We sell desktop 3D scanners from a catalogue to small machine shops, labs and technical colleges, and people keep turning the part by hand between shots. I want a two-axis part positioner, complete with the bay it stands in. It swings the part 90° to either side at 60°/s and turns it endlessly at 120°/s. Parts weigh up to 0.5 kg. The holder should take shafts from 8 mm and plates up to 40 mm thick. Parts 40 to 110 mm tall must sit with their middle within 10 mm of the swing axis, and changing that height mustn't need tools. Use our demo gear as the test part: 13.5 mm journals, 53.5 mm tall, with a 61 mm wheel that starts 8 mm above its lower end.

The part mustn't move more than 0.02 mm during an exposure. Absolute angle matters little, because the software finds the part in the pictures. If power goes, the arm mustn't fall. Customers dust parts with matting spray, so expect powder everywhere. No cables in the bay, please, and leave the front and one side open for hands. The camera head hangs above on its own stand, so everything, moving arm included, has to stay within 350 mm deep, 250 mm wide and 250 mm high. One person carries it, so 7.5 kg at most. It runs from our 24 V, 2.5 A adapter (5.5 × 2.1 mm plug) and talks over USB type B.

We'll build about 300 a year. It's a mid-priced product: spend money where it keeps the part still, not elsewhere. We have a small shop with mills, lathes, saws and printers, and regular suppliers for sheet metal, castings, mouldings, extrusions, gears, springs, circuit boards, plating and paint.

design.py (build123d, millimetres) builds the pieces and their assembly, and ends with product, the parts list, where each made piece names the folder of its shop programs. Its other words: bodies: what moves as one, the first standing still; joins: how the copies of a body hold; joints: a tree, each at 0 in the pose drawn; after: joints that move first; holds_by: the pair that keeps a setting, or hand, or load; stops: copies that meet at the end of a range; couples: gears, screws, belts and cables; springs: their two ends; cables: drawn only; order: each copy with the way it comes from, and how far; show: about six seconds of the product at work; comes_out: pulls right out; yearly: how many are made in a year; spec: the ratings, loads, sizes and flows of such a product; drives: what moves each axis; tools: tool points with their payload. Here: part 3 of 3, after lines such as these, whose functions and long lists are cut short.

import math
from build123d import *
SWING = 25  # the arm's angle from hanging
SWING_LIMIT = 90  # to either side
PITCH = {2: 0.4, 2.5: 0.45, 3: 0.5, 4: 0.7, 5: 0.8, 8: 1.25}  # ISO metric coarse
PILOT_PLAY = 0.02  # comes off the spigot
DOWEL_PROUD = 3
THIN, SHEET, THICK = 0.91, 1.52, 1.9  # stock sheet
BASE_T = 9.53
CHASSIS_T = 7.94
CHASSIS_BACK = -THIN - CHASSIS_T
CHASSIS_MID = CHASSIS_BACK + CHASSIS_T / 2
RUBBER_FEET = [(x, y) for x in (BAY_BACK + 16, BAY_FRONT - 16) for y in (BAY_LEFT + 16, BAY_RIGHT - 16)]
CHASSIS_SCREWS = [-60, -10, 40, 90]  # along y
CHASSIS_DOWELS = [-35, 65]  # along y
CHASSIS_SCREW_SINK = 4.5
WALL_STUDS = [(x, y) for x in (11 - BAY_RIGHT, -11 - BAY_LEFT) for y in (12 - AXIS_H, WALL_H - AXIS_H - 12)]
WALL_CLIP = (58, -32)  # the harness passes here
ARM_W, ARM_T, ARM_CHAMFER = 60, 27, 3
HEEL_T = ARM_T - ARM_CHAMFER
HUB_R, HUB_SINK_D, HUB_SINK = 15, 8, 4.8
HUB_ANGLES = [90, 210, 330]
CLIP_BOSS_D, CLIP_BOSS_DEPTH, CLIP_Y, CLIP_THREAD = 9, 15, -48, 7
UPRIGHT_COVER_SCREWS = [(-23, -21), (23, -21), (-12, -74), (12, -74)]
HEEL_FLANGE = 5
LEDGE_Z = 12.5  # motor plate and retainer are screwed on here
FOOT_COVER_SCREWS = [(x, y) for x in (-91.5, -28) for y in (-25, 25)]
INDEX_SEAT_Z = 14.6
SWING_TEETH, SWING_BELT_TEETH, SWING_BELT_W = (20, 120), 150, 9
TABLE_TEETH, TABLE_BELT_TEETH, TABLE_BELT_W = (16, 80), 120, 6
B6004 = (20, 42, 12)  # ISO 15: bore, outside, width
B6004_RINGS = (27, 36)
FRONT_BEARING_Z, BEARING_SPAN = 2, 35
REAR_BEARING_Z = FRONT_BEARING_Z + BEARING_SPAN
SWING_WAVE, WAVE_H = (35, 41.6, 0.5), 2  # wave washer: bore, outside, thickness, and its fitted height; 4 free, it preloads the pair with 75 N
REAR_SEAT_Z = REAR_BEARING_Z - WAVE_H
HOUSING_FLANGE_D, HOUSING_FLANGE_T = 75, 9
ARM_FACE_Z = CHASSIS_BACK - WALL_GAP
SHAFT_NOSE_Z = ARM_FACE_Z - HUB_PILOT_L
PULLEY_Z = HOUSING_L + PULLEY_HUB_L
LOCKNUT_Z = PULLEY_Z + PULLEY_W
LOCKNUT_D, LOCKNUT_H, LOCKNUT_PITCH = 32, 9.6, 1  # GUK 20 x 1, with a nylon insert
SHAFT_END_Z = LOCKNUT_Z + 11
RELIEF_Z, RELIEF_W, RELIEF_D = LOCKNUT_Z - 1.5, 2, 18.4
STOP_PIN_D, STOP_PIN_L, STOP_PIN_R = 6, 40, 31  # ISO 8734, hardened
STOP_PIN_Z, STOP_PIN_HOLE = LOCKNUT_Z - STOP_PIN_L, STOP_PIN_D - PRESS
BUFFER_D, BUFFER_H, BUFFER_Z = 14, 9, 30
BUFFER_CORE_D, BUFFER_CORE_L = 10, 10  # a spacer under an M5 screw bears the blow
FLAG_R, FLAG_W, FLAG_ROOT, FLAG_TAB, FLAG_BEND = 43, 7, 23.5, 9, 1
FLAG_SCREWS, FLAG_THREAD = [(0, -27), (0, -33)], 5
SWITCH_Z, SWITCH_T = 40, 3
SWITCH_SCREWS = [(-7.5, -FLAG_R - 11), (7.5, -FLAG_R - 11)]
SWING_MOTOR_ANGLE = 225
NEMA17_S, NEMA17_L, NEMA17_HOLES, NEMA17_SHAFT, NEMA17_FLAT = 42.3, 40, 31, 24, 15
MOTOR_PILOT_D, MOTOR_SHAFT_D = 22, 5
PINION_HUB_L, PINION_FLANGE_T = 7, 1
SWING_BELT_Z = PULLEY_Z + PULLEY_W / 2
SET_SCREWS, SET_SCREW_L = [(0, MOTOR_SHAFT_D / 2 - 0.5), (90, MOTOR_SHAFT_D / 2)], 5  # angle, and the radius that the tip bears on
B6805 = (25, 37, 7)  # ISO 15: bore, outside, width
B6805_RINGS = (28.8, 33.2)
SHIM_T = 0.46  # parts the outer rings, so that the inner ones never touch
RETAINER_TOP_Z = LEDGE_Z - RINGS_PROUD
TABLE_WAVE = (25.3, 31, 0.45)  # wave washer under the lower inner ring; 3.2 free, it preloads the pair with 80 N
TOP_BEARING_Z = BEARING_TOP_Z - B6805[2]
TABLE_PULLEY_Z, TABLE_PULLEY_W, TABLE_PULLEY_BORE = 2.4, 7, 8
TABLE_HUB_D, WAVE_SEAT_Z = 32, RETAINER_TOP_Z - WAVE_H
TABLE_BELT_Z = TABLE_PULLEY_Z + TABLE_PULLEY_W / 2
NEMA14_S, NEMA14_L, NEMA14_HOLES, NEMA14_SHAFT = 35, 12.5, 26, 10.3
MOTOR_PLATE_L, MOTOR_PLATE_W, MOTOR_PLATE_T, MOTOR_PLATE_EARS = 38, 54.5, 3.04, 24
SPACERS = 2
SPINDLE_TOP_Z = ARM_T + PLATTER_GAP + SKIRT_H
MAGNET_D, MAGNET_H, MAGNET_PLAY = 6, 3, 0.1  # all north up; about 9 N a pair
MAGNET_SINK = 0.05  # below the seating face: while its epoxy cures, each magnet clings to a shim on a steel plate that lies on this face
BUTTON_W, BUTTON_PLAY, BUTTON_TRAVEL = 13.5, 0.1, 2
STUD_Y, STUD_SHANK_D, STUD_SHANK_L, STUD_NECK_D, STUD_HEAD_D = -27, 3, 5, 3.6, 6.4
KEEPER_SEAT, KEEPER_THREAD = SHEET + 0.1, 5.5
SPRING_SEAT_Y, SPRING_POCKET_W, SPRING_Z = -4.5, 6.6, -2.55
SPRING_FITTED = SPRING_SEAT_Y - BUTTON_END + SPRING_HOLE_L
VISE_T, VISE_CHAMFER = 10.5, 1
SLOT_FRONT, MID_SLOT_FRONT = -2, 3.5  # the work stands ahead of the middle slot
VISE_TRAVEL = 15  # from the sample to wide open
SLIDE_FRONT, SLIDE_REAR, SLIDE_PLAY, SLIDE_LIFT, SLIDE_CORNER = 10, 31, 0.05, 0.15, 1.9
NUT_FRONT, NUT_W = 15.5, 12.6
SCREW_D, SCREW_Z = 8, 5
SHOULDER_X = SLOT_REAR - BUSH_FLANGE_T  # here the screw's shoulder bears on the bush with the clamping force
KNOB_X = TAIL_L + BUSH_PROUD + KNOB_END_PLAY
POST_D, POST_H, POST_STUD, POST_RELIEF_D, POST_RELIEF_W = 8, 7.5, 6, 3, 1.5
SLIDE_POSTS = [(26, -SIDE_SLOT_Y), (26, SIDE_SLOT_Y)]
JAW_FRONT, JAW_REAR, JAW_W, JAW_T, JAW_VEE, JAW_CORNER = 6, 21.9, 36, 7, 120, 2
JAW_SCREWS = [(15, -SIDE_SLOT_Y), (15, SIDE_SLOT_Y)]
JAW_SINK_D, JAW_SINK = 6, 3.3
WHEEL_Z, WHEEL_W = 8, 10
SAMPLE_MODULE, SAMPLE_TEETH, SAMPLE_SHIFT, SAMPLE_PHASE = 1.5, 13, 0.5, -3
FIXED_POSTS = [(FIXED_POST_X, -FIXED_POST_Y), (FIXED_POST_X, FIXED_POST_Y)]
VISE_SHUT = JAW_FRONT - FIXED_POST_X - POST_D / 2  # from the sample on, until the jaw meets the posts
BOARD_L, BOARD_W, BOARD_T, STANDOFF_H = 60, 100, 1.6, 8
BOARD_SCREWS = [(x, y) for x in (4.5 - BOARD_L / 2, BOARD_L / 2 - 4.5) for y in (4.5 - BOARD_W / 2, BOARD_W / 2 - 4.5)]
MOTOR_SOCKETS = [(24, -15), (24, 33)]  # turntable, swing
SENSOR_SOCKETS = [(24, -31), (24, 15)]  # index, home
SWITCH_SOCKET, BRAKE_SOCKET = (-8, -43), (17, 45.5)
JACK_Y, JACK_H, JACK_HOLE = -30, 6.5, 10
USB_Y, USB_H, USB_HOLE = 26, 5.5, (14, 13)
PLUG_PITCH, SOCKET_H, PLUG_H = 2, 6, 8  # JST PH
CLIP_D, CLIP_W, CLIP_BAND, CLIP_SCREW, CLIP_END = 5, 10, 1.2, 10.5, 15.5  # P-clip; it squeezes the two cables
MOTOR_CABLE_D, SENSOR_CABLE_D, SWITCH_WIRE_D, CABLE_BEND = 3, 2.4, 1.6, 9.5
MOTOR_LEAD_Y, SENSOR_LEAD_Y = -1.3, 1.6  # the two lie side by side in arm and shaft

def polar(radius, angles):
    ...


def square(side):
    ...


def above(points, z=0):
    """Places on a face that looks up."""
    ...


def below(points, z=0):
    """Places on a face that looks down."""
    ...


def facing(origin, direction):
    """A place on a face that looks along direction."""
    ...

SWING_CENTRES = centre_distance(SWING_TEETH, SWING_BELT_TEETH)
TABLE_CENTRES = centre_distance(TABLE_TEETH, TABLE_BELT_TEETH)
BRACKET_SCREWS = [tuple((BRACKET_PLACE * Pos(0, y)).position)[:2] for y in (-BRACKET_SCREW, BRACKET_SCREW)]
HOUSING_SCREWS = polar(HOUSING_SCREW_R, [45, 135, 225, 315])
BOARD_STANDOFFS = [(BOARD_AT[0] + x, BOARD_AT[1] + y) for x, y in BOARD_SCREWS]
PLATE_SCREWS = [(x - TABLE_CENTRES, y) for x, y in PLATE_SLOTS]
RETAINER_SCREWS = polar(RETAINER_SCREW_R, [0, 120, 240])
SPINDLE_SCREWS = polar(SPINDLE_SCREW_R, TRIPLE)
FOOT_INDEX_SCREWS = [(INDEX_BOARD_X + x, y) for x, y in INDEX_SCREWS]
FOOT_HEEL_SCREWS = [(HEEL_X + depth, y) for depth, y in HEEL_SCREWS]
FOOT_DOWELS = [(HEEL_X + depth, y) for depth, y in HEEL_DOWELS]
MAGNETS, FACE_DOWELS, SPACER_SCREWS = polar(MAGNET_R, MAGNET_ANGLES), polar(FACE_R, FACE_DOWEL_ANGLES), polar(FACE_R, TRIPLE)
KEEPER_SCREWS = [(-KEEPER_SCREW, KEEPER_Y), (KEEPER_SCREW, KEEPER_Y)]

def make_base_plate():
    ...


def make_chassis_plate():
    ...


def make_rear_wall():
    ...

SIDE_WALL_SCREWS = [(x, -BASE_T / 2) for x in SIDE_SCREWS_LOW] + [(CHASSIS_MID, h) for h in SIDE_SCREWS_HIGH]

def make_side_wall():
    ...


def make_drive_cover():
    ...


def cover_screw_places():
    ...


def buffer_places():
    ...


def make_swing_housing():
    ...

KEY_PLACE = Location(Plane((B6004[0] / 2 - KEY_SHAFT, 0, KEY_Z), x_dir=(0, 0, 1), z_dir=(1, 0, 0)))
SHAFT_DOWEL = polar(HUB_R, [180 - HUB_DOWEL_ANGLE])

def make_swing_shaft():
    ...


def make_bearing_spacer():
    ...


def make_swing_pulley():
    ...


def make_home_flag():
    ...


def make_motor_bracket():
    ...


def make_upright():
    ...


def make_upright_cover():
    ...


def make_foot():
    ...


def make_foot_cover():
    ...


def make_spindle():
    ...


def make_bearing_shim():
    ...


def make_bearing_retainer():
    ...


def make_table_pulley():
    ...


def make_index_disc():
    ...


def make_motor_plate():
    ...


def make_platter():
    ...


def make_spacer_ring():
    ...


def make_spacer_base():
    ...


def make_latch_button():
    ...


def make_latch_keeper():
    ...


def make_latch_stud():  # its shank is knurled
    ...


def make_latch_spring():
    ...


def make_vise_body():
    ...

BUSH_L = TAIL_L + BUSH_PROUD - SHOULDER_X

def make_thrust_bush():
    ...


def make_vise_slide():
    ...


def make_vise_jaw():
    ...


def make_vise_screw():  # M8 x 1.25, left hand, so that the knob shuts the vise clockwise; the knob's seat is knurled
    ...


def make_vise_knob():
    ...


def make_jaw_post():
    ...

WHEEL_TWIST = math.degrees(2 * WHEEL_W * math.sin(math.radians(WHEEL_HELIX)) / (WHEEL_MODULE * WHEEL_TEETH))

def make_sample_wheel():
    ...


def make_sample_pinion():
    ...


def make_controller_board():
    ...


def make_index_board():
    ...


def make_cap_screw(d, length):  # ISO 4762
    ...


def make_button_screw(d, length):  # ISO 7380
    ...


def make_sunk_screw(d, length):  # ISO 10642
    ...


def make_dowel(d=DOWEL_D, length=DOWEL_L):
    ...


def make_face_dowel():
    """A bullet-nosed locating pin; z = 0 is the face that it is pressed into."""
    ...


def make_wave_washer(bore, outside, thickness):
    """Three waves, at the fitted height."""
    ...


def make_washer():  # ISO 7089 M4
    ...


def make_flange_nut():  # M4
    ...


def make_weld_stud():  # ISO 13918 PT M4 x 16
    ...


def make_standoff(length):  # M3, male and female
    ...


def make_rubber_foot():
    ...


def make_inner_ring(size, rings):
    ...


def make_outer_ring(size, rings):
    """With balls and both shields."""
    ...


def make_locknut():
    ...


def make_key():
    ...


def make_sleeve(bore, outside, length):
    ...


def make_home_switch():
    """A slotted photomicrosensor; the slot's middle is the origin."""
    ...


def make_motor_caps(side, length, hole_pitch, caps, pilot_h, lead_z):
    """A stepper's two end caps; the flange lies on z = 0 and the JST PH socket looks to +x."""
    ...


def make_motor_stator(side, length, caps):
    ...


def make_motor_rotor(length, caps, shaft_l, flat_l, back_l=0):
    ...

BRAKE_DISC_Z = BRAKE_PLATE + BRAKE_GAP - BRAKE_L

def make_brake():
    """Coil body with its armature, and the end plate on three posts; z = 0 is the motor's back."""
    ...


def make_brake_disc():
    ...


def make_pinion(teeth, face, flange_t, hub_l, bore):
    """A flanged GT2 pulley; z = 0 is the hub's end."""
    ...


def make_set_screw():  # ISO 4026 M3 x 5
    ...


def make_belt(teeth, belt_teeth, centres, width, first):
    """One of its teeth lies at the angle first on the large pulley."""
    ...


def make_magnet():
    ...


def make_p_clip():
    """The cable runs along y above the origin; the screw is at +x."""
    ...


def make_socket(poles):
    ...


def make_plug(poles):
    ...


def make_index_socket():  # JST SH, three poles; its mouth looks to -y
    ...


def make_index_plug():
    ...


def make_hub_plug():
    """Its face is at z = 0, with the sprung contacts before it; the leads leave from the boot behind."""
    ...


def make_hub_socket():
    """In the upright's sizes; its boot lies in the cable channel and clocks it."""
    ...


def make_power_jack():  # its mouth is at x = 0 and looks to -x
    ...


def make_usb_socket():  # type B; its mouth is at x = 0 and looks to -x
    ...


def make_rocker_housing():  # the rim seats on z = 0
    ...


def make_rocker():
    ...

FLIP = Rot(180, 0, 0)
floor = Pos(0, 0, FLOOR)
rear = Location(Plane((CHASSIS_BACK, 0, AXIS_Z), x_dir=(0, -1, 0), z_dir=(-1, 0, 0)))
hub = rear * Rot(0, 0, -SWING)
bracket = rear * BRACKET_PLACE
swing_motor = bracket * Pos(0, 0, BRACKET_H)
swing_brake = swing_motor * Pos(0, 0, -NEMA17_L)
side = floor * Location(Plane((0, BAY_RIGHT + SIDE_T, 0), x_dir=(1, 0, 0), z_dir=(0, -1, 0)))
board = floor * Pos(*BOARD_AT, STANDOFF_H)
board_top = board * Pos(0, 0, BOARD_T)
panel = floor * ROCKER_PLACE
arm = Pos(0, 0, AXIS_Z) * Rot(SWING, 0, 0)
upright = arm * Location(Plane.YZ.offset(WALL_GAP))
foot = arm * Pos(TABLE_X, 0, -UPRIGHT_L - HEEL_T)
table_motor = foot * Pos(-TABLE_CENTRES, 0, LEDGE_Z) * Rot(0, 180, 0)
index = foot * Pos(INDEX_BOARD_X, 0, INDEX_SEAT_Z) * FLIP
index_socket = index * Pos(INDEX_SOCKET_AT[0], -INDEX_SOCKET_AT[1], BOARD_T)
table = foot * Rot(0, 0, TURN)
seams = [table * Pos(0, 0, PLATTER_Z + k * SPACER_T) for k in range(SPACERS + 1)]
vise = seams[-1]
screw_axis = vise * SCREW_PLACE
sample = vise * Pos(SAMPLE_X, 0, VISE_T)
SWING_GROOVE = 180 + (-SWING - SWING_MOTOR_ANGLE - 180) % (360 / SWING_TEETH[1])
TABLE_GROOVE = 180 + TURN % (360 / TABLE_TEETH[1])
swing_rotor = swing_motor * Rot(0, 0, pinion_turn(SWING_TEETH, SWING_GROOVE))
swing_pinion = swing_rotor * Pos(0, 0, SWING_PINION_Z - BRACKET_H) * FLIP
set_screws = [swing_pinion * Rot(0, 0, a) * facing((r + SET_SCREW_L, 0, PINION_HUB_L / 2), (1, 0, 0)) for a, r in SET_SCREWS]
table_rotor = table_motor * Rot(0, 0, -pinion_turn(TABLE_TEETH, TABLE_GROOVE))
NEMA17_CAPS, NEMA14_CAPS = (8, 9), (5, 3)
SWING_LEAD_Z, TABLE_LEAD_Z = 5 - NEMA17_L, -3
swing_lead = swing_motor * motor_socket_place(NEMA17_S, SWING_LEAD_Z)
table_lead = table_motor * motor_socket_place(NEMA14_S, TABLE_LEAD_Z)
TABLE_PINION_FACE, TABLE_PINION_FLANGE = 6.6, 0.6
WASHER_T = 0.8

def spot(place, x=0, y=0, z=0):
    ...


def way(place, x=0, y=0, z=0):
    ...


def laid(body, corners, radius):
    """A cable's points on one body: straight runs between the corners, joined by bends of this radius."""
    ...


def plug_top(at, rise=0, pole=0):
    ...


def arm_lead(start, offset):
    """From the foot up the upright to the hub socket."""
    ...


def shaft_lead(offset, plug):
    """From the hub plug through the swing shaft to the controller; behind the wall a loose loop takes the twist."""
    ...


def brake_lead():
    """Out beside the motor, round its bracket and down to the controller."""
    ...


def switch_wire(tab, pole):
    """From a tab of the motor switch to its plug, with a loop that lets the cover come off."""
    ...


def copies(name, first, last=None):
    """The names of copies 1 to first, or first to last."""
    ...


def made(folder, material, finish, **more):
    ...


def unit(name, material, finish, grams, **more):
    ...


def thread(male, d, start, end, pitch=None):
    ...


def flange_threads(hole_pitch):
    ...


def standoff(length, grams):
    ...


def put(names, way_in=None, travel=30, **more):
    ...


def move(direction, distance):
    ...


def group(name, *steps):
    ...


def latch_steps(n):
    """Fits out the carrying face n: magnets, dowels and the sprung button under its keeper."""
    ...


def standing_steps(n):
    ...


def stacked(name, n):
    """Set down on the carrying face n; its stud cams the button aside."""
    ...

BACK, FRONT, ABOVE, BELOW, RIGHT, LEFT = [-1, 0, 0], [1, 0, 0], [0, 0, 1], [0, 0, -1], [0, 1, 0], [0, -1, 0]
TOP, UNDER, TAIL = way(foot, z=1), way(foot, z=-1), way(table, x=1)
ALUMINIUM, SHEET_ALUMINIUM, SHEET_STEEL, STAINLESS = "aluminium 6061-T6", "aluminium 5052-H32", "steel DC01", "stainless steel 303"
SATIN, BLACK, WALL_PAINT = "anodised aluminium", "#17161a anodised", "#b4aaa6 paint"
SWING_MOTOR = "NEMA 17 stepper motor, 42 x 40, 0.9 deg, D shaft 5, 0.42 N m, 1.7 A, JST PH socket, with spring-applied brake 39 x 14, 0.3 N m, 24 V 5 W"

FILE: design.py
TABLE_MOTOR = "NEMA 14 flat stepper motor, 35 x 12.5, 0.9 deg, shaft 5, 0.07 N m, 0.5 A, JST PH socket"
ROCKER = "rectangular rocker switch 21 x 15, cut-out 19.2 x 13, 1-pole, 6 A"
LATCHES = range(1, SPACERS + 2)
JAW_RANGE = [-round(VISE_SHUT, 2), VISE_TRAVEL]
SAMPLE_LIFT = 2 * POST_H

if __name__ == "__main__":
    dowel, magnet, washer, p_clip, post = make_dowel(), make_magnet(), make_washer(), make_p_clip(), make_jaw_post()
    m3_short, m3_long, m4_short = make_button_screw(3, 5), make_button_screw(3, 8), make_button_screw(4, 8)
    m2_cap, m2_sunk, m3_sunk = make_cap_screw(2, 5), make_sunk_screw(2, 6), make_sunk_screw(3, 12)
    hub_screw, heel_screw, housing_screw = make_cap_screw(4, 30), make_cap_screw(4, 12), make_cap_screw(5, 16)
    chassis_screw, bracket_screw, jaw_screw = make_cap_screw(4, 16), make_cap_screw(4, 10), make_cap_screw(3, 10)
    wall_screw, retainer_screw, spacer_screw, motor_screw = make_button_screw(4, 12), make_sunk_screw(2.5, 8), make_sunk_screw(3, 16), make_sunk_screw(3, 6)
    rubber_foot, weld_stud, flange_nut, set_screw = make_rubber_foot(), make_weld_stud(), make_flange_nut(), make_set_screw()
    buffer, buffer_core = make_sleeve(BUFFER_CORE_D, BUFFER_D, BUFFER_H), make_sleeve(5.3, BUFFER_CORE_D, BUFFER_CORE_L)
    short_standoff, long_standoff = make_standoff(STANDOFF_H), make_standoff(SWITCH_Z)
    swing_inner, swing_outer = make_inner_ring(B6004, B6004_RINGS), make_outer_ring(B6004, B6004_RINGS)
    table_inner, table_outer = make_inner_ring(B6805, B6805_RINGS), make_outer_ring(B6805, B6805_RINGS)
    spacer_base, spacer_ring = make_spacer_base(), make_spacer_ring()
    button, keeper, spring, stud = make_latch_button(), make_latch_keeper(), make_latch_spring(), make_latch_stud()
    motor_socket, motor_plug, sensor_socket, sensor_plug = make_socket(4), make_plug(4), make_socket(3), make_plug(3)
    two_pole_socket, two_pole_plug, face_dowel = make_socket(2), make_plug(2), make_face_dowel()
    clips = [rear * Pos(*WALL_CLIP), upright * Pos(0, CLIP_Y, CLIP_BOSS_DEPTH) * FLIP]
    slide_top = VISE_T + SLIDE_PLAY

    assembly = Compound(children=[
        floor * make_base_plate(),  # Base plate-1
        *[floor * at * rubber_foot for at in above(RUBBER_FEET, -BASE_T)],  # Rubber foot
        rear * make_chassis_plate(),  # Chassis plate-1
        *[floor * Pos(CHASSIS_MID, y, -DOWEL_PROUD) * dowel for y in CHASSIS_DOWELS],  # Chassis dowel
        *[floor * at * chassis_screw for at in below([(CHASSIS_MID, y) for y in CHASSIS_SCREWS], CHASSIS_SCREW_SINK - BASE_T)],  # Chassis screw
        rear * Pos(0, 0, CHASSIS_BACK) * make_rear_wall(),  # Rear wall-1
        *[rear * at * weld_stud for at in above(WALL_STUDS, -CHASSIS_T)],  # Wall stud
        *[rear * at * flange_nut for at in above(WALL_STUDS)],  # Wall nut
        side * make_side_wall(),  # Side wall-1
        *[side * at * wall_screw for at in below(SIDE_WALL_SCREWS)],  # Side wall screw
        floor * make_drive_cover(),  # Drive cover-1
        *[floor * at * m3_long for at in cover_screw_places()],  # Drive cover screw
        rear * make_swing_housing(),  # Swing housing-1
        *[rear * at * housing_screw for at in above(HOUSING_SCREWS, HOUSING_FLANGE_T)],  # Housing screw
        *[rear * at * buffer_core for at in buffer_places()],  # Buffer core
        *[rear * at * Pos(0, 0, BUFFER_CORE_L - BUFFER_H) * buffer for at in buffer_places()],  # Buffer
        *[rear * at * Pos(0, 0, BUFFER_CORE_L) * housing_screw for at in buffer_places()],  # Buffer screw
        *[rear * Pos(0, 0, z) * swing_outer for z in (FRONT_BEARING_Z, REAR_BEARING_Z)],  # Swing bearing outer ring
        rear * Pos(0, 0, REAR_SEAT_Z) * make_wave_washer(*SWING_WAVE),  # Swing wave washer-1
        *[hub * Pos(0, 0, z) * swing_inner for z in (FRONT_BEARING_Z, REAR_BEARING_Z)],  # Swing bearing inner ring
        hub * Pos(0, 0, FRONT_BEARING_Z + B6004[2]) * make_bearing_spacer(),  # Bearing spacer-1
        hub * make_swing_shaft(),  # Swing shaft-1
        hub * Pos(*SHAFT_DOWEL[0], ARM_FACE_Z - DOWEL_PROUD) * dowel,  # Hub dowel-1
        hub * Pos(0, 0, SHAFT_NOSE_Z) * make_hub_plug(),  # Hub plug-1
        hub * KEY_PLACE * make_key(),  # Key-1
        hub * Pos(0, 0, PULLEY_Z) * make_swing_pulley(),  # Swing pulley-1
        hub * Pos(0, 0, LOCKNUT_Z) * make_locknut(),  # Locknut-1
        hub * Pos(0, STOP_PIN_R, STOP_PIN_Z) * make_dowel(STOP_PIN_D, STOP_PIN_L),  # Stop pin-1
        hub * Pos(0, 0, PULLEY_Z) * make_home_flag(),  # Home flag-1
        *[hub * at * m2_cap for at in below(FLAG_SCREWS, PULLEY_Z - THIN)],  # Flag screw
        *[rear * at * long_standoff for at in above(SWITCH_SCREWS)],  # Switch standoff
        rear * Pos(0, -FLAG_R, SWITCH_Z) * make_home_switch(),  # Home switch-1
        *[rear * at * m3_long for at in above(SWITCH_SCREWS, SWITCH_Z + SWITCH_T)],  # Switch screw
        bracket * make_motor_bracket(),  # Motor bracket-1
        *[rear * at * washer for at in above(BRACKET_SCREWS, THICK)],  # Bracket washer
        *[rear * at * bracket_screw for at in above(BRACKET_SCREWS, THICK + WASHER_T)],  # Bracket screw
        swing_motor * make_motor_caps(NEMA17_S, NEMA17_L, NEMA17_HOLES, NEMA17_CAPS, 2, SWING_LEAD_Z),  # Swing motor case-1
        swing_motor * make_motor_stator(NEMA17_S, NEMA17_L, NEMA17_CAPS),  # Swing motor stator-1
        swing_rotor * make_motor_rotor(NEMA17_L, NEMA17_CAPS, NEMA17_SHAFT, NEMA17_FLAT, -BRAKE_DISC_Z),  # Swing motor rotor-1
        swing_brake * make_brake(),  # Swing brake-1
        swing_brake * Pos(0, 0, BRAKE_DISC_Z) * make_brake_disc(),  # Swing brake disc-1
        *[swing_motor * at * m3_short for at in above(square(NEMA17_HOLES), THICK)],  # Swing motor screw
        swing_pinion * make_pinion(SWING_TEETH[0], SWING_BELT_W + 1, PINION_FLANGE_T, PINION_HUB_L, MOTOR_SHAFT_D),  # Swing pinion-1
        *[at * set_screw for at in set_screws],  # Pinion set screw
        rear * Rot(0, 0, SWING_MOTOR_ANGLE) * Pos(0, 0, SWING_BELT_Z) * make_belt(SWING_TEETH, SWING_BELT_TEETH, SWING_CENTRES, SWING_BELT_W, SWING_GROOVE),  # Swing belt-1
        *[at * p_clip for at in clips],  # Cable clip
        *[at * Pos(CLIP_SCREW, 0, 2 * CLIP_BAND) * m4_short for at in clips],  # Clip screw
        *[floor * at * short_standoff for at in above(BOARD_STANDOFFS)],  # Board standoff
        board * make_controller_board(),  # Controller board-1
        *[board_top * at * m3_short for at in above(BOARD_SCREWS)],  # Board screw
        *[board_top * at * motor_socket for at in above(MOTOR_SOCKETS)],  # Motor socket
        *[at * motor_plug for at in (*[board_top * at for at in above(MOTOR_SOCKETS)], table_lead, swing_lead)],  # Motor plug
        *[board_top * at * sensor_socket for at in above(SENSOR_SOCKETS)],  # Sensor socket
        *[board_top * at * sensor_plug for at in above(SENSOR_SOCKETS)],  # Sensor plug
        board_top * Pos(*SWITCH_SOCKET) * two_pole_socket,  # Switch socket-1
        board_top * Pos(*SWITCH_SOCKET) * two_pole_plug,  # Switch plug-1
        board_top * Pos(*BRAKE_SOCKET) * two_pole_socket,  # Brake socket-1
        board_top * Pos(*BRAKE_SOCKET) * two_pole_plug,  # Brake plug-1
        board_top * Pos(-BOARD_L / 2, JACK_Y) * make_power_jack(),  # Power jack-1
        board_top * Pos(-BOARD_L / 2, USB_Y) * make_usb_socket(),  # USB socket-1
        panel * make_rocker_housing(),  # Motor switch-1
        panel * make_rocker(),  # Motor switch rocker-1
        upright * make_upright(),  # Upright-1
        *[upright * at * hub_screw for at in above(polar(HUB_R, HUB_ANGLES), ARM_T - HUB_SINK)],  # Hub screw
        upright * make_hub_socket(),  # Hub socket-1
        upright * make_upright_cover(),  # Upright cover-1
        *[upright * at * m2_sunk for at in below(UPRIGHT_COVER_SCREWS)],  # Upright cover screw
        foot * make_foot(),  # Foot-1
        *[foot * at * dowel for at in above(FOOT_DOWELS, HEEL_T - DOWEL_PROUD)],  # Heel dowel
        *[foot * at * heel_screw for at in below(FOOT_HEEL_SCREWS, HEEL_T - HEEL_FLANGE)],  # Heel screw
        foot * make_foot_cover(),  # Foot cover-1
        *[foot * at * m2_sunk for at in below(FOOT_COVER_SCREWS)],  # Foot cover screw
        *[foot * Pos(0, 0, z) * table_outer for z in (TOP_BEARING_Z, RETAINER_TOP_Z)],  # Table bearing outer ring
        *[table * Pos(0, 0, z) * table_inner for z in (TOP_BEARING_Z, RETAINER_TOP_Z)],  # Table bearing inner ring
        table * Pos(0, 0, WAVE_SEAT_Z) * make_wave_washer(*TABLE_WAVE),  # Table wave washer-1
        foot * Pos(0, 0, TOP_BEARING_Z - SHIM_T) * make_bearing_shim(),  # Bearing shim-1
        foot * Pos(0, 0, RETAINER_TOP_Z - THICK) * make_bearing_retainer(),  # Bearing retainer-1
        *[foot * at * retainer_screw for at in below(RETAINER_SCREWS, RETAINER_TOP_Z - THICK)],  # Retainer screw
        table * Pos(0, 0, SPINDLE_TOP_Z) * make_spindle(),  # Spindle-1
        table * Pos(0, 0, TABLE_PULLEY_Z) * make_table_pulley(),  # Table pulley-1

        *[table * at * m3_sunk for at in below(SPINDLE_SCREWS, TABLE_PULLEY_Z)],  # Pulley screw
        table * Pos(0, 0, TABLE_PULLEY_Z + TABLE_PULLEY_W) * make_index_disc(),  # Index disc-1
        index * make_index_board(),  # Index board-1
        *[foot * at * m2_cap for at in below(FOOT_INDEX_SCREWS, INDEX_SEAT_Z - BOARD_T)],  # Index screw
        index_socket * make_index_socket(),  # Index socket-1
        index_socket * make_index_plug(),  # Index plug-1
        table_motor * make_motor_plate(),  # Motor plate-1
        *[foot * at * m3_long for at in below(PLATE_SCREWS, LEDGE_Z - MOTOR_PLATE_T)],  # Plate screw
        table_motor * make_motor_caps(NEMA14_S, NEMA14_L, NEMA14_HOLES, NEMA14_CAPS, 1.5, TABLE_LEAD_Z),  # Table motor case-1
        table_motor * make_motor_stator(NEMA14_S, NEMA14_L, NEMA14_CAPS),  # Table motor stator-1
        table_rotor * make_motor_rotor(NEMA14_L, NEMA14_CAPS, NEMA14_SHAFT, 0),  # Table motor rotor-1
        *[table_motor * at * motor_screw for at in above(square(NEMA14_HOLES), MOTOR_PLATE_T)],  # Table motor screw
        table_rotor * Pos(0, 0, LEDGE_Z - TABLE_BELT_Z - TABLE_PINION_FACE / 2 - TABLE_PINION_FLANGE) * make_pinion(TABLE_TEETH[0], TABLE_PINION_FACE, TABLE_PINION_FLANGE, 0, MOTOR_SHAFT_D - PILOT_PLAY),  # Table pinion-1
        foot * Rot(0, 0, 180) * Pos(0, 0, TABLE_BELT_Z) * make_belt(TABLE_TEETH, TABLE_BELT_TEETH, TABLE_CENTRES, TABLE_BELT_W, TABLE_GROOVE),  # Table belt-1
        seams[0] * make_platter(),  # Platter-1
        *[seams[0] * at * m3_sunk for at in above(SPINDLE_SCREWS)],  # Platter screw
        *[seam * spacer_base for seam in seams[:-1]],  # Spacer base
        *[seam * spacer_ring for seam in seams[1:]],  # Spacer ring
        *[seam * at * spacer_screw for seam in seams[1:] for at in above(SPACER_SCREWS)],  # Spacer screw
        *[seam * at * face_dowel for seam in seams for at in above(FACE_DOWELS)],  # Face dowel
        *[seam * at * magnet for seam in seams for at in above(MAGNETS, -MAGNET_H - MAGNET_SINK)],  # Lower magnet
        *[seam * at * magnet for seam in seams for at in above(MAGNETS, MAGNET_SINK)],  # Upper magnet
        *[seam * button for seam in seams],  # Latch button
        *[seam * facing((0, SPRING_SEAT_Y, SPRING_Z), (0, -1, 0)) * spring for seam in seams],  # Latch spring
        *[seam * Pos(0, 0, SHEET - KEEPER_SEAT) * keeper for seam in seams],  # Latch keeper
        *[seam * at * m2_sunk for seam in seams for at in above(KEEPER_SCREWS, SHEET - KEEPER_SEAT)],  # Keeper screw
        *[seam * Pos(0, STUD_Y) * stud for seam in seams],  # Latch stud
        vise * make_vise_body(),  # Vise body-1
        vise * make_vise_slide(),  # Vise slide-1
        vise * Pos(0, 0, slide_top) * make_vise_jaw(),  # Vise jaw-1
        *[vise * at * jaw_screw for at in above(JAW_SCREWS, slide_top + JAW_T - JAW_SINK)],  # Jaw screw
        *[vise * at * post for at in above(FIXED_POSTS, VISE_T) + above(SLIDE_POSTS, slide_top)],  # Jaw post
        screw_axis * make_vise_screw(),  # Vise screw-1
        screw_axis * Pos(0, 0, KNOB_X) * make_vise_knob(),  # Vise knob-1
        screw_axis * Pos(0, 0, SHOULDER_X) * make_thrust_bush(),  # Thrust bush-1
        sample * Rot(0, 0, SAMPLE_PHASE) * make_sample_pinion(),  # Sample pinion-1
        sample * Pos(0, 0, WHEEL_Z) * Rot(0, 0, -WHEEL_TWIST) * make_sample_wheel(),  # Sample wheel-1
    ])

product = {
    "name": "Two-axis part positioner of a desktop 3D scanner",
    "yearly": 300,
    "pieces": {
        "Base plate": made("base_plate", ALUMINIUM, "#7d6a62 paint"),
        "Chassis plate": made("chassis_plate", ALUMINIUM, "aluminium"),
        "Rear wall": made("rear_wall", SHEET_STEEL, WALL_PAINT),
        "Side wall": made("side_wall", SHEET_ALUMINIUM, WALL_PAINT),
        "Drive cover": made("drive_cover", SHEET_ALUMINIUM, WALL_PAINT),
        "Swing housing": made("swing_housing", ALUMINIUM, "aluminium"),
        "Swing shaft": made("swing_shaft", STAINLESS, "stainless steel", threads=[thread(True, B6004[0], (0, 0, RELIEF_Z + RELIEF_W), (0, 0, SHAFT_END_Z), LOCKNUT_PITCH)]),
        "Bearing spacer": made("bearing_spacer", STAINLESS, "stainless steel"),
        "Swing pulley": made("swing_pulley", ALUMINIUM, "aluminium"),
        "Home flag": made("home_flag", SHEET_STEEL, "zinc steel"),
        "Motor bracket": made("motor_bracket", SHEET_STEEL, "zinc steel"),
        "Upright": made("upright", ALUMINIUM, SATIN),
        "Upright cover": made("upright_cover", SHEET_ALUMINIUM, SATIN),
        "Foot": made("foot", ALUMINIUM, SATIN),
        "Foot cover": made("foot_cover", SHEET_ALUMINIUM, SATIN),
        "Spindle": made("spindle", STAINLESS, "stainless steel"),
        "Bearing shim": made("bearing_shim", "stainless steel 304", "stainless steel"),
        "Bearing retainer": made("bearing_retainer", SHEET_STEEL, "zinc steel"),
        "Table pulley": made("table_pulley", ALUMINIUM, "aluminium"),
        "Index disc": made("index_disc", "stainless steel 304", "matt black paint"),
        "Motor plate": made("motor_plate", SHEET_ALUMINIUM, "aluminium"),
        "Platter": made("platter", ALUMINIUM, SATIN),
        "Spacer base": made("spacer_base", ALUMINIUM, SATIN),
        "Spacer ring": made("spacer_ring", ALUMINIUM, SATIN),
        "Latch button": made("latch_button", ALUMINIUM, SATIN),
        "Latch keeper": made("latch_keeper", "stainless steel 304", "stainless steel"),
        "Latch stud": made("latch_stud", STAINLESS, "stainless steel"),
        "Latch spring": made("latch_spring", "stainless steel 304", "stainless steel"),
        "Vise body": made("vise_body", ALUMINIUM, BLACK),
        "Vise slide": made("vise_slide", "free-cutting steel 11SMnPb30", "blackened steel", threads=[thread(False, 4, (x, y, VISE_T), (x, y, SLIDE_LIFT)) for x, y in SLIDE_POSTS]),
        "Vise jaw": made("vise_jaw", ALUMINIUM, BLACK),
        "Vise screw": made("vise_screw", STAINLESS, "stainless steel"),
        "Thrust bush": made("thrust_bush", "phosphor bronze", "bronze"),
        "Vise knob": made("vise_knob", STAINLESS, "stainless steel"),
        "Jaw post": made("jaw_post", STAINLESS, "stainless steel", threads=[thread(True, 4, (0, 0, -POST_RELIEF_W), (0, 0, -POST_STUD))]),
        "Sample pinion": made("sample_pinion", "steel C45", "steel"),
        "Sample wheel": made("sample_wheel", "steel C45", "steel"),
        "Controller board": made("controller_board", "FR4", "green plastic"),
        "Index board": made("index_board", "FR4", "green plastic"),
        "Swing motor case": unit(SWING_MOTOR, "die-cast aluminium", "aluminium", 53, threads=flange_threads(NEMA17_HOLES)),
        "Swing motor stator": unit(SWING_MOTOR, "laminated steel", "black paint", 172),
        "Swing motor rotor": unit(SWING_MOTOR, "steel", "ground steel", 55),
        "Swing brake": unit(SWING_MOTOR, "steel", "zinc steel", 78),
        "Swing brake disc": unit(SWING_MOTOR, "friction lining on a steel hub", "black linings", 4),
        "Table motor case": unit(TABLE_MOTOR, "die-cast aluminium", "aluminium", 20, threads=flange_threads(NEMA14_HOLES)),
        "Table motor stator": unit(TABLE_MOTOR, "laminated steel", "black paint", 33),
        "Table motor rotor": unit(TABLE_MOTOR, "steel", "ground steel", 14),
        "Swing pinion": unit("timing pulley GT2, 20 teeth, 9 mm belt, bore 5", "aluminium 6061", "aluminium", 7,
                             threads=[thread(False, 3, *[(*polar(r, [a])[0], PINION_HUB_L / 2) for r in (MOTOR_SHAFT_D / 2, 8)]) for a, _ in SET_SCREWS]),
        "Table pinion": unit("timing pulley GT2, 16 teeth, 6 mm belt, press-on, bore 5", "aluminium 6061", "aluminium", 1.5),
        "Swing belt": unit("timing belt round-tooth 2 mm, 9 wide, endless, 300 long, 150 teeth", "rubber", "black rubber", 3.4, flexible=True),
        "Table belt": unit("timing belt round-tooth 2 mm, 6 wide, endless, 240 long, 120 teeth", "rubber", "black rubber", 1.8, flexible=True),
        "Swing bearing outer ring": {"bought": "BEARING 6004"},
        "Swing bearing inner ring": {"bought": "BEARING 6004"},
        "Table bearing outer ring": {"bought": "BEARING 6805"},
        "Table bearing inner ring": {"bought": "BEARING 6805"},
        "Swing wave washer": unit("wave spring washer for bearing 6004, 41.6 x 35 x 0.5, 75 N", "spring steel", "bright steel", 1.56, flexible=True),
        "Table wave washer": unit("wave spring washer 25 x 31 x 0.45, for 25 mm shaft, 80 N", "spring steel", "bright steel", 0.9, flexible=True),
        "Face dowel": unit("bullet-nosed locating pin 4 m6 x 12.5, hardened stainless steel", "hardened stainless steel", "ground steel", 1.05),
        "Locknut": unit("self-locking slotted shaft nut GUK M20 x 1, 32 x 9.6, nylon insert", "steel", "zinc steel", 28, threads=[thread(False, B6004[0], (0, 0, 0), (0, 0, LOCKNUT_H), LOCKNUT_PITCH)]),
        "Key": unit("parallel key DIN6885 A 4 x 4 x 10, steel C45", "steel C45", "bright steel", 1.15),
        "Stop pin": unit("hardened dowel pin 6 m6 x 40, steel, ISO 8734", "hardened steel, 60 HRC", "ground steel", 8.88),
        "Buffer core": unit("aluminium round spacer M5 x 10, plain, outside 10", "aluminium", "plain aluminium", 1.52),
        "Buffer": unit("NBR rubber tube 10 x 14, 70 Shore A, cut 9 long", "rubber", "black rubber", 0.85),
        "Home switch": unit("slotted photomicrosensor 5 V 20 mA, 5 mm slot, with lead", "pbt", "black plastic", 3),
        "Motor switch": unit(ROCKER, "pa66", "black plastic", 2.8),
        "Motor switch rocker": unit(ROCKER, "pa66", "black plastic", 0.9),
        "Power jack": unit("DC board socket 5.5 x 2.1, 24 V 5 A", "pbt", "black plastic", 1.5),
        "USB socket": unit("USB type B board socket", "tinned steel", "tin", 3.5),
        "Motor socket": unit("JST PH board socket B4B-PH-K, 4 poles, 2 A", "pa66", "white plastic", 0.3),
        "Motor plug": unit("JST PH plug PHR-4, 4 poles, 2 A", "pa66", "white plastic", 0.2),
        "Sensor socket": unit("JST PH board socket B3B-PH-K, 3 poles, 2 A", "pa66", "white plastic", 0.25),
        "Sensor plug": unit("JST PH plug PHR-3, 3 poles, 2 A", "pa66", "white plastic", 0.15),
        "Switch socket": unit("JST PH board socket B2B-PH-K, 2 poles, 2 A", "pa66", "white plastic", 0.2),
        "Switch plug": unit("JST PH plug PHR-2, 2 poles, 2 A", "pa66", "white plastic", 0.1),
        "Brake socket": unit("JST PH board socket B2B-PH-K, 2 poles, 2 A", "pa66", "white plastic", 0.2),
        "Brake plug": unit("JST PH plug PHR-2, 2 poles, 2 A", "pa66", "white plastic", 0.1),
        "Hub plug": unit("round spring-contact plug 14, keyed, 8 poles, 2 A, with leads", "pbt", "black plastic", 2.5),
        "Hub socket": unit("round contact socket 14, side entry, 8 poles, 2 A, with leads", "pbt", "black plastic", 3),
        "Index socket": unit("JST SH board socket SM03B-SRSS-TB, 3 poles, 1 A", "pa66", "white plastic", 0.1),
        "Index plug": unit("JST SH plug SHR-03V-S, 3 poles, 1 A", "pa66", "white plastic", 0.05),
        "Cable clip": unit("nylon P-clip 5 mm, 10 wide, M4, black", "pa6", "black plastic", 0.6, flexible=True),
        "Board standoff": standoff(STANDOFF_H, 1.8),
        "Switch standoff": standoff(SWITCH_Z, 8.9),
        "Wall stud": unit("weld stud M4 x 16, ISO 13918 PT, steel 4.8, copper plated", "mild steel S235", "copper plated steel", 1.35, threads=[thread(True, 4, (0, 0, 2), (0, 0, 16))]),
        "Wall nut": unit("serrated flange nut M4, class 8, zinc plated", "steel, class 8", "zinc steel", 1.46, threads=[thread(False, 4, (0, 0, 0), (0, 0, 4.6))]),
        "Hub screw": {"bought": "ISO4762 M4x30", "finish": "stainless steel"},
        **{name: {"bought": size} for size, names in {
            "FOOT 16x5": ["Rubber foot"],
            "MAGNET 6x3": ["Lower magnet", "Upper magnet"],
            "ISO2338 4x8": ["Chassis dowel", "Hub dowel", "Heel dowel"],
            "ISO7089 M4": ["Bracket washer"],
            "ISO4026 M3x5": ["Pinion set screw"],
            "ISO4762 M2x5": ["Flag screw", "Index screw"],
            "ISO4762 M3x10": ["Jaw screw"],
            "ISO4762 M4x10": ["Bracket screw"],
            "ISO4762 M4x12": ["Heel screw"],
            "ISO4762 M4x16": ["Chassis screw"],
            "ISO4762 M5x16": ["Housing screw", "Buffer screw"],
            "ISO7380 M3x5": ["Swing motor screw", "Board screw"],
            "ISO7380 M3x8": ["Drive cover screw", "Switch screw", "Plate screw"],
            "ISO7380 M4x8": ["Clip screw"],
            "ISO7380 M4x12": ["Side wall screw"],
            "ISO10642 M2x6": ["Upright cover screw", "Foot cover screw", "Keeper screw"],
            "ISO10642 M2.5x8": ["Retainer screw"],
            "ISO10642 M3x6": ["Table motor screw"],
            "ISO10642 M3x12": ["Pulley screw", "Platter screw"],
            "ISO10642 M3x16": ["Spacer screw"],
        }.items() for name in names},
    },
    "bodies": {
        "frame": ["Base plate-1"],
        "swing rotor": ["Swing motor rotor-1", "Swing brake disc-1", "Swing pinion-1", *copies("Pinion set screw", 2)],
        "arm": ["Swing shaft-1", *copies("Swing bearing inner ring", 2), "Bearing spacer-1", "Hub dowel-1", "Hub plug-1", "Key-1", "Swing pulley-1", "Locknut-1", "Stop pin-1", "Home flag-1", *copies("Flag screw", 2),
                "Upright-1", *copies("Hub screw", 3), "Hub socket-1", "Upright cover-1", *copies("Upright cover screw", 4), "Cable clip-2", "Clip screw-2",
                "Foot-1", *copies("Heel dowel", 2), *copies("Heel screw", 4), "Foot cover-1", *copies("Foot cover screw", 4),
                *copies("Table bearing outer ring", 2), "Bearing shim-1", "Bearing retainer-1", *copies("Retainer screw", 3), "Index board-1", *copies("Index screw", 2), "Index socket-1", "Index plug-1",
                "Motor plate-1", *copies("Plate screw", 4), "Table motor case-1", "Table motor stator-1", *copies("Table motor screw", 4), "Motor plug-3", "Table belt-1"],
        "table rotor": ["Table motor rotor-1", "Table pinion-1"],
        "table": ["Spindle-1", *copies("Table bearing inner ring", 2), "Table wave washer-1", "Table pulley-1", *copies("Pulley screw", 3), "Index disc-1", "Platter-1", *copies("Platter screw", 3),
                  *copies("Spacer base", SPACERS), *copies("Spacer ring", SPACERS), *copies("Spacer screw", 3 * SPACERS), *copies("Face dowel", 2 * len(seams)),
                  *copies("Lower magnet", 3 * len(seams)), *copies("Upper magnet", 3 * len(seams)), *copies("Latch spring", len(seams)), *copies("Latch keeper", len(seams)),
                  *copies("Keeper screw", 2 * len(seams)), *copies("Latch stud", len(seams)), "Vise body-1", "Thrust bush-1", *copies("Jaw post", 2)],
        **{f"button {n}": [f"Latch button-{n}"] for n in LATCHES},
        "knob": ["Vise screw-1", "Vise knob-1"],
        "jaw": ["Vise slide-1", "Vise jaw-1", *copies("Jaw screw", 2), *copies("Jaw post", 3, 4)],
        "sample": ["Sample pinion-1", "Sample wheel-1"],
        "rocker": ["Motor switch rocker-1"],
    },
    "joins": [
        *[[name, "Base plate-1", "glue"] for name in copies("Rubber foot", 4)],
        *[[name, "Chassis plate-1", "press"] for name in copies("Chassis dowel", 2)],
        *[[name, "Rear wall-1", "weld"] for name in copies("Wall stud", 4)],
        ["Swing bearing outer ring-1", "Swing housing-1", "press"],
        ["Hub dowel-1", "Swing shaft-1", "press"],
        ["Hub plug-1", "Swing shaft-1", "press"],
        ["Hub socket-1", "Upright-1", "press"],
        ["Stop pin-1", "Swing pulley-1", "press"],
        *[[f"Buffer-{n}", f"Buffer core-{n}", "glue"] for n in (1, 2)],
        ["Motor switch-1", "Drive cover-1", "snap"],
        *[[name, "Controller board-1", "solder"] for name in (*copies("Motor socket", 2), *copies("Sensor socket", 2), "Switch socket-1", "Brake socket-1", "Power jack-1", "USB socket-1")],
        ["Index socket-1", "Index board-1", "solder"],
        ["Motor plug-3", "Table motor case-1", "press"],
        ["Motor plug-4", "Swing motor case-1", "press"],
        *[[f"{kind} plug-{n}", f"{kind} socket-{n}", "press"] for kind, n in (("Motor", 1), ("Motor", 2), ("Sensor", 1), ("Sensor", 2), ("Switch", 1), ("Brake", 1), ("Index", 1))],
        *[[name, "Upright-1", "press"] for name in copies("Heel dowel", 2)],
        ["Table pinion-1", "Table motor rotor-1", "press"],
        ["Index disc-1", "Table pulley-1", "glue"],
        *[[name, face, how] for n, face in zip(LATCHES, ["Platter-1", *copies("Spacer ring", SPACERS)])
          for names, how in ((copies("Lower magnet", 3 * n - 2, 3 * n), "glue"), (copies("Face dowel", 2 * n - 1, 2 * n), "press")) for name in names],
        *[[name, face, how] for n, face in zip(LATCHES, [*copies("Spacer base", SPACERS), "Vise body-1"])
          for names, how in ((copies("Upper magnet", 3 * n - 2, 3 * n), "glue"), ([f"Latch stud-{n}"], "press")) for name in names],
        *[[f"Upper magnet-{n}", f"Lower magnet-{n}", "magnet"] for n in range(1, 3 * len(seams) + 1)],
        ["Thrust bush-1", "Vise body-1", "press"],
        ["Vise knob-1", "Vise screw-1", "press"],
        ["Sample wheel-1", "Sample pinion-1", "press"],
    ],
    "joints": [
        # The swing's range is the controller's; the buffers lie 5 degrees beyond. Without power the motor's brake holds the arm, with 1.8 N m.
        {"name": "swing", "type": "hinge", "on": "frame", "moves": "arm", "at": spot(arm), "axis": FRONT, "range": [-SWING_LIMIT - SWING, SWING_LIMIT - SWING]},
        {"name": "swing rotor", "type": "hinge", "on": "frame", "moves": "swing rotor", "at": spot(swing_motor), "axis": FRONT, "holds_by": ["Swing brake disc-1", "Swing brake-1"]},
        {"name": "turntable", "type": "hinge", "on": "arm", "moves": "table", "at": spot(foot, z=LEDGE_Z + B6805[2]), "axis": TOP},
        {"name": "table rotor", "type": "hinge", "on": "arm", "moves": "table rotor", "at": spot(table_motor), "axis": TOP},
        {"name": "vise knob", "type": "hinge", "on": "table", "moves": "knob", "at": spot(screw_axis), "axis": TAIL, "range": [360 * end / PITCH[SCREW_D] for end in JAW_RANGE],
         "after": {"sample": SAMPLE_LIFT}, "holds_by": ["Vise screw-1", "Vise slide-1"]},
        # With the sample out the jaw shuts on the fixed posts: it grips plates up to 24.9 thick, or 40.9 with the posts in their farthest row, and rounds from 5.5
        {"name": "vise jaw", "type": "slide", "on": "table", "moves": "jaw", "at": spot(screw_axis), "axis": TAIL, "range": JAW_RANGE, "after": {"sample": SAMPLE_LIFT}},
        {"name": "sample", "type": "slide", "on": "table", "moves": "sample", "at": spot(sample, z=POST_H / 2), "axis": TOP, "range": [0, SAMPLE_LIFT], "comes_out": True,
         "holds_by": ["Vise jaw-1", "Sample pinion-1"]},
        *[{"name": f"latch {n}", "type": "slide", "on": "table", "moves": f"button {n}", "at": spot(seam, 0, STUD_Y, SPRING_Z), "axis": way(table, y=1), "range": [0, BUTTON_TRAVEL]} for n, seam in zip(LATCHES, seams)],
        {"name": "motor switch", "type": "hinge", "on": "frame", "moves": "rocker", "at": spot(panel, z=1), "axis": way(panel, y=1), "range": [0, 20], "holds_by": ["Motor switch rocker-1", "Motor switch-1"]},
    ],
    "stops": [
        {"joint": "vise jaw", "at": JAW_RANGE[0], "between": ["Vise jaw-1", "Jaw post-1"]},
        {"joint": "vise jaw", "at": VISE_TRAVEL, "between": ["Vise slide-1", "Vise body-1"]},
        *[{"joint": f"latch {n}", "at": end, "between": [f"Latch button-{n}", f"Latch keeper-{n}"]} for n in LATCHES for end in (0, BUTTON_TRAVEL)],
    ],
    "couples": [
        {"follows": "swing rotor", "drive": "swing", "between": ["Swing pinion-1", "Swing pulley-1"], "belt": "Swing belt-1"},
        {"follows": "table rotor", "drive": "turntable", "between": ["Table pinion-1", "Table pulley-1"], "belt": "Table belt-1"},
        {"follows": "vise jaw", "drive": "vise knob", "ratio": PITCH[SCREW_D] / 360, "left": True, "between": ["Vise slide-1", "Vise screw-1"]},
    ],
    "springs": [{"copy": f"Latch spring-{n}", "from": ["table", spot(seam, 0, SPRING_SEAT_Y, SPRING_Z)], "to": [f"button {n}", spot(seam, 0, SPRING_SEAT_Y - SPRING_FITTED, SPRING_Z)]} for n, seam in zip(LATCHES, seams)],
    "drives": [
        {"joint": "swing", "by": ["Swing motor stator-1", "Swing motor rotor-1"], "rated": 2, "peak": 2.4, "speed": 60, "brake": True},
        {"joint": "turntable", "by": ["Table motor stator-1", "Table motor rotor-1"], "rated": 0.28, "peak": 0.33, "speed": 120, "brake": False},
    ],
    "tools": [{"on": "Vise body-1", "at": spot(sample), "payload_kg": 0.5}],
    # Rails: 24 V 2.5 A from an outside adapter at the power jack, through a 2 A fuse, past a suppressor diode and through the motor switch to both drivers and the brake;
    #        5 V 0.5 A from a step-down module ahead of the switch; 3.3 V 0.1 A from that by a linear regulator, for the microcontroller and the drivers' logic. USB carries data only, past a TVS array at its socket.
    # Swing motor, 1.7 A a phase: TMC2226 driver U3, motor plugs 2 and 4, cable 5.
    # Swing brake, 24 V 0.21 A: transistor Q1, brake plug, cable 6. It is open only while the drivers are enabled and their rail is live.
    # Table motor, 0.5 A a phase: TMC2226 driver U2, motor plug 1, cable 1 through the swing shaft, the hub connector, cable 3, motor plug 3.
    # Index sensor, 3.3 V 12 mA: an analogue input, sensor plug 1, cable 2 through the swing shaft, the hub connector, cable 4, the index plug.
    # Home switch, 5 V 20 mA, open collector: a digital input, sensor plug 2, cable 7.
    # Motor switch: in the 24 V rail, so that it cuts both drives and lets the brake close; switch plug, wires 8 and 9. There is no fan.
    "cables": [
        {"d": MOTOR_CABLE_D, "finish": "black rubber", "through": shaft_lead(MOTOR_LEAD_Y, MOTOR_SOCKETS[0])},
        {"d": SENSOR_CABLE_D, "finish": "grey plastic", "through": shaft_lead(SENSOR_LEAD_Y, SENSOR_SOCKETS[0])},
        {"d": MOTOR_CABLE_D, "finish": "black rubber", "through": arm_lead([spot(table_lead, z=PLUG_H)], MOTOR_LEAD_Y)},
        {"d": SENSOR_CABLE_D, "finish": "grey plastic", "through": arm_lead([spot(index_socket, 0, -4.6, 1.5), spot(foot, -34.3, 19.5, 11.5), spot(foot, -50, 19.5, 15.5), spot(foot, -88, 19.5, 15.5)], SENSOR_LEAD_Y)},
        {"d": MOTOR_CABLE_D, "finish": "black rubber", "through": laid("frame", [spot(swing_lead, z=PLUG_H), spot(swing_lead, z=19), spot(swing_lead, -53, 0, 19), plug_top(MOTOR_SOCKETS[1], 14), plug_top(MOTOR_SOCKETS[1])], CABLE_BEND)},
        {"d": SENSOR_CABLE_D, "finish": "black rubber", "through": brake_lead()},
        {"d": SENSOR_CABLE_D, "finish": "grey plastic", "through": laid("frame", [spot(rear, 0, -FLAG_R - 19, SWITCH_Z + 2.5), spot(rear, 0, -FLAG_R - 27, SWITCH_Z + 2.5), plug_top(SENSOR_SOCKETS[1], 8), plug_top(SENSOR_SOCKETS[1])], CABLE_BEND)},
        *[{"d": SWITCH_WIRE_D, "finish": "red plastic", "through": switch_wire(tab, pole)} for tab, pole in ((0, -PLUG_PITCH / 2), (7, PLUG_PITCH / 2))],
    ],
    # Screws on the arm, the table and the pulleys, and the slide's two jaw posts, go in with medium threadlocker; the fixed posts go in dry, so that they can change rows.
    "order": [
        group("chassis", put("Chassis plate-1"), put(copies("Chassis dowel", 2), BELOW)),
        put("Base plate-1"), put(copies("Rubber foot", 4), BELOW), put("@chassis", ABOVE), put(copies("Chassis screw", 4), BELOW),
        group("controller", put("Controller board-1"), put([*copies("Motor socket", 2), *copies("Sensor socket", 2), "Switch socket-1", "Brake socket-1", "Power jack-1", "USB socket-1"], ABOVE)),
        put(copies("Board standoff", 4), ABOVE), put("@controller", ABOVE), put(copies("Board screw", 4), ABOVE),
        # The hub plug's leads drop through the upright shaft on the bench, before it goes into the housing.
        group("swing shaft", put("Swing shaft-1"), put("Hub dowel-1", FRONT), put("Hub plug-1", FRONT)),
        group("swing bearing unit",
              put("Swing housing-1"), put(["Swing bearing outer ring-1", "Swing bearing inner ring-1"], FRONT), put("@swing shaft", FRONT, 100), put("Bearing spacer-1", BACK, 70),
              put("Swing wave washer-1", BACK, 50), put(["Swing bearing outer ring-2", "Swing bearing inner ring-2"], BACK, 50), put("Key-1", way(hub, x=1)),
              *[put(f"{name}-{n}", way(rear * at, z=1)) for n, at in enumerate(buffer_places(), 1) for name in ("Buffer core", "Buffer", "Buffer screw")]),
        put("@swing bearing unit", BACK, 40), put(copies("Housing screw", 4), BACK),
        put(copies("Switch standoff", 2), BACK), put("Home switch-1", BACK), put(copies("Switch screw", 2), BACK),
        group("swing pulley", put("Swing pulley-1"), put("Stop pin-1", FRONT), put("Home flag-1", FRONT), put(copies("Flag screw", 2), FRONT)),
        put("@swing pulley", BACK, 60), put("Locknut-1", BACK),
        group("swing motor", put(["Swing motor case-1", "Swing motor stator-1", "Swing motor rotor-1", "Swing brake-1", "Swing brake disc-1"]), put("Motor bracket-1", BACK, 80),
              put(copies("Swing motor screw", 4), BACK), put("Swing pinion-1", BACK), *[put(f"Pinion set screw-{n}", way(at, z=1), 12) for n, at in enumerate(set_screws, 1)]),
        put("@swing motor", BACK, 80), put(copies("Bracket washer", 2), BACK), put(copies("Bracket screw", 2), BACK), put("Swing belt-1", in_place="wound"), put("Motor plug-4", way(swing_lead, z=1), 10),
        group("rear wall", put("Rear wall-1"), put(copies("Wall stud", 4), BACK)),
        put("@rear wall", FRONT), put(copies("Wall nut", 4), BACK), put("Side wall-1", RIGHT), put(copies("Side wall screw", 5), RIGHT),
        group("table motor", put(["Table motor case-1", "Table motor stator-1", "Table motor rotor-1"]), put("Motor plate-1", UNDER), put(copies("Table motor screw", 4), UNDER), put("Table pinion-1", UNDER)),
        group("index board", put("Index board-1"), put("Index socket-1", UNDER)),
        group("table pulley", put("Table pulley-1"), put("Index disc-1", TOP)),
        group("upright", put("Upright-1"), put(copies("Heel dowel", 2), UNDER), put("Hub socket-1", BACK)),
        group("platter", put("Platter-1"), *latch_steps(1)),
        group("arm",
              put("Foot-1"), put(["Table bearing outer ring-1", "Table bearing inner ring-1"], UNDER), put("Bearing shim-1", UNDER),
              put(["Table bearing outer ring-2", "Table bearing inner ring-2"], UNDER), put("Bearing retainer-1", UNDER), put(copies("Retainer screw", 3), UNDER), put("Spindle-1", TOP),
              put("@index board", UNDER), put(copies("Index screw", 2), UNDER), put("Table wave washer-1", UNDER), put("@table pulley", UNDER), put(copies("Pulley screw", 3), UNDER),
              put("@table motor", UNDER), put(copies("Plate screw", 4), UNDER), put("Table belt-1", in_place="wound"),
              put("@upright", TOP), put(copies("Heel screw", 4), UNDER), put("Motor plug-3", path=[move(BACK, 8), move(UNDER, 30)]), put("Index plug-1", path=[move(way(foot, y=1), 3.5), move(UNDER, 30)]),
              put("Cable clip-2", BACK), put("Clip screw-2", BACK),
              put("Foot cover-1", UNDER), put(copies("Foot cover screw", 4), UNDER), put("Upright cover-1", BACK), put(copies("Upright cover screw", 4), BACK),
              put("@platter", TOP), put(copies("Platter screw", 3), TOP)),
        put("@arm", FRONT), put(copies("Hub screw", 3), FRONT, 35), put("Cable clip-1", BACK), put("Clip screw-1", BACK),
        put([*copies("Motor plug", 2), *copies("Sensor plug", 2), "Switch plug-1", "Brake plug-1"], path=[[0, 0, 14], [-90, 0, 0]]),
        group("drive cover", put("Drive cover-1"), put(["Motor switch-1", "Motor switch rocker-1"], LEFT)),
        put("@drive cover", BACK, 110), put(copies("Drive cover screw", 2), LEFT), put(copies("Drive cover screw", 3, 4), RIGHT), put(copies("Drive cover screw", 5, 6), ABOVE),
        *[step for n in range(1, SPACERS + 1) for step in (
            group(f"spacer {n}", put(f"Spacer base-{n}"), *standing_steps(n), put(f"Spacer ring-{n}", TOP), put(copies("Spacer screw", 3 * n - 2, 3 * n), TOP), *latch_steps(n + 1)),
            stacked(f"spacer {n}", n))],
        group("vise slide", put("Vise slide-1"), put("Vise screw-1", TAIL, 20, lead=-PITCH[SCREW_D], at=spot(screw_axis))),
        group("vise", put("Vise body-1"), *standing_steps(len(seams)), put("Thrust bush-1", path=[move(TAIL, -BUSH_L - 1), move(TOP, 20)]),
              put("@vise slide", path=[move(TAIL, MID_SLOT_FRONT - NUT_FRONT + 0.3), move(UNDER, 20)]), put("Vise knob-1", TAIL),
              put("Vise jaw-1", TOP), put(copies("Jaw screw", 2), TOP), put(copies("Jaw post", 4), TOP)),
        stacked("vise", len(seams)),
        group("sample", put("Sample pinion-1"), put("Sample wheel-1", UNDER)),
        put("@sample", TOP),
    ],
    "show": [
        {"move": {"swing": -SWING, "turntable": 60}, "seconds": 0.8},
        {"move": {"swing": -SWING - 60, "turntable": 180}, "seconds": 1.2},
        {"move": {"swing": -SWING - 60, "turntable": 300}, "seconds": 1},
        {"move": {"swing": 60 - SWING, "turntable": 540}, "seconds": 2.2},
        {"move": {"swing": 0, "turntable": 720}, "seconds": 1.5},
    ],
    "spec": {
        "grams": 5700,
        "volts": 24,
        "watts": 30,
        "loads": [{"on": "Vise body-1", "newtons": 10, "way": BELOW}, {"joint": "vise knob", "newton_metres": 0.3}],
    },
}
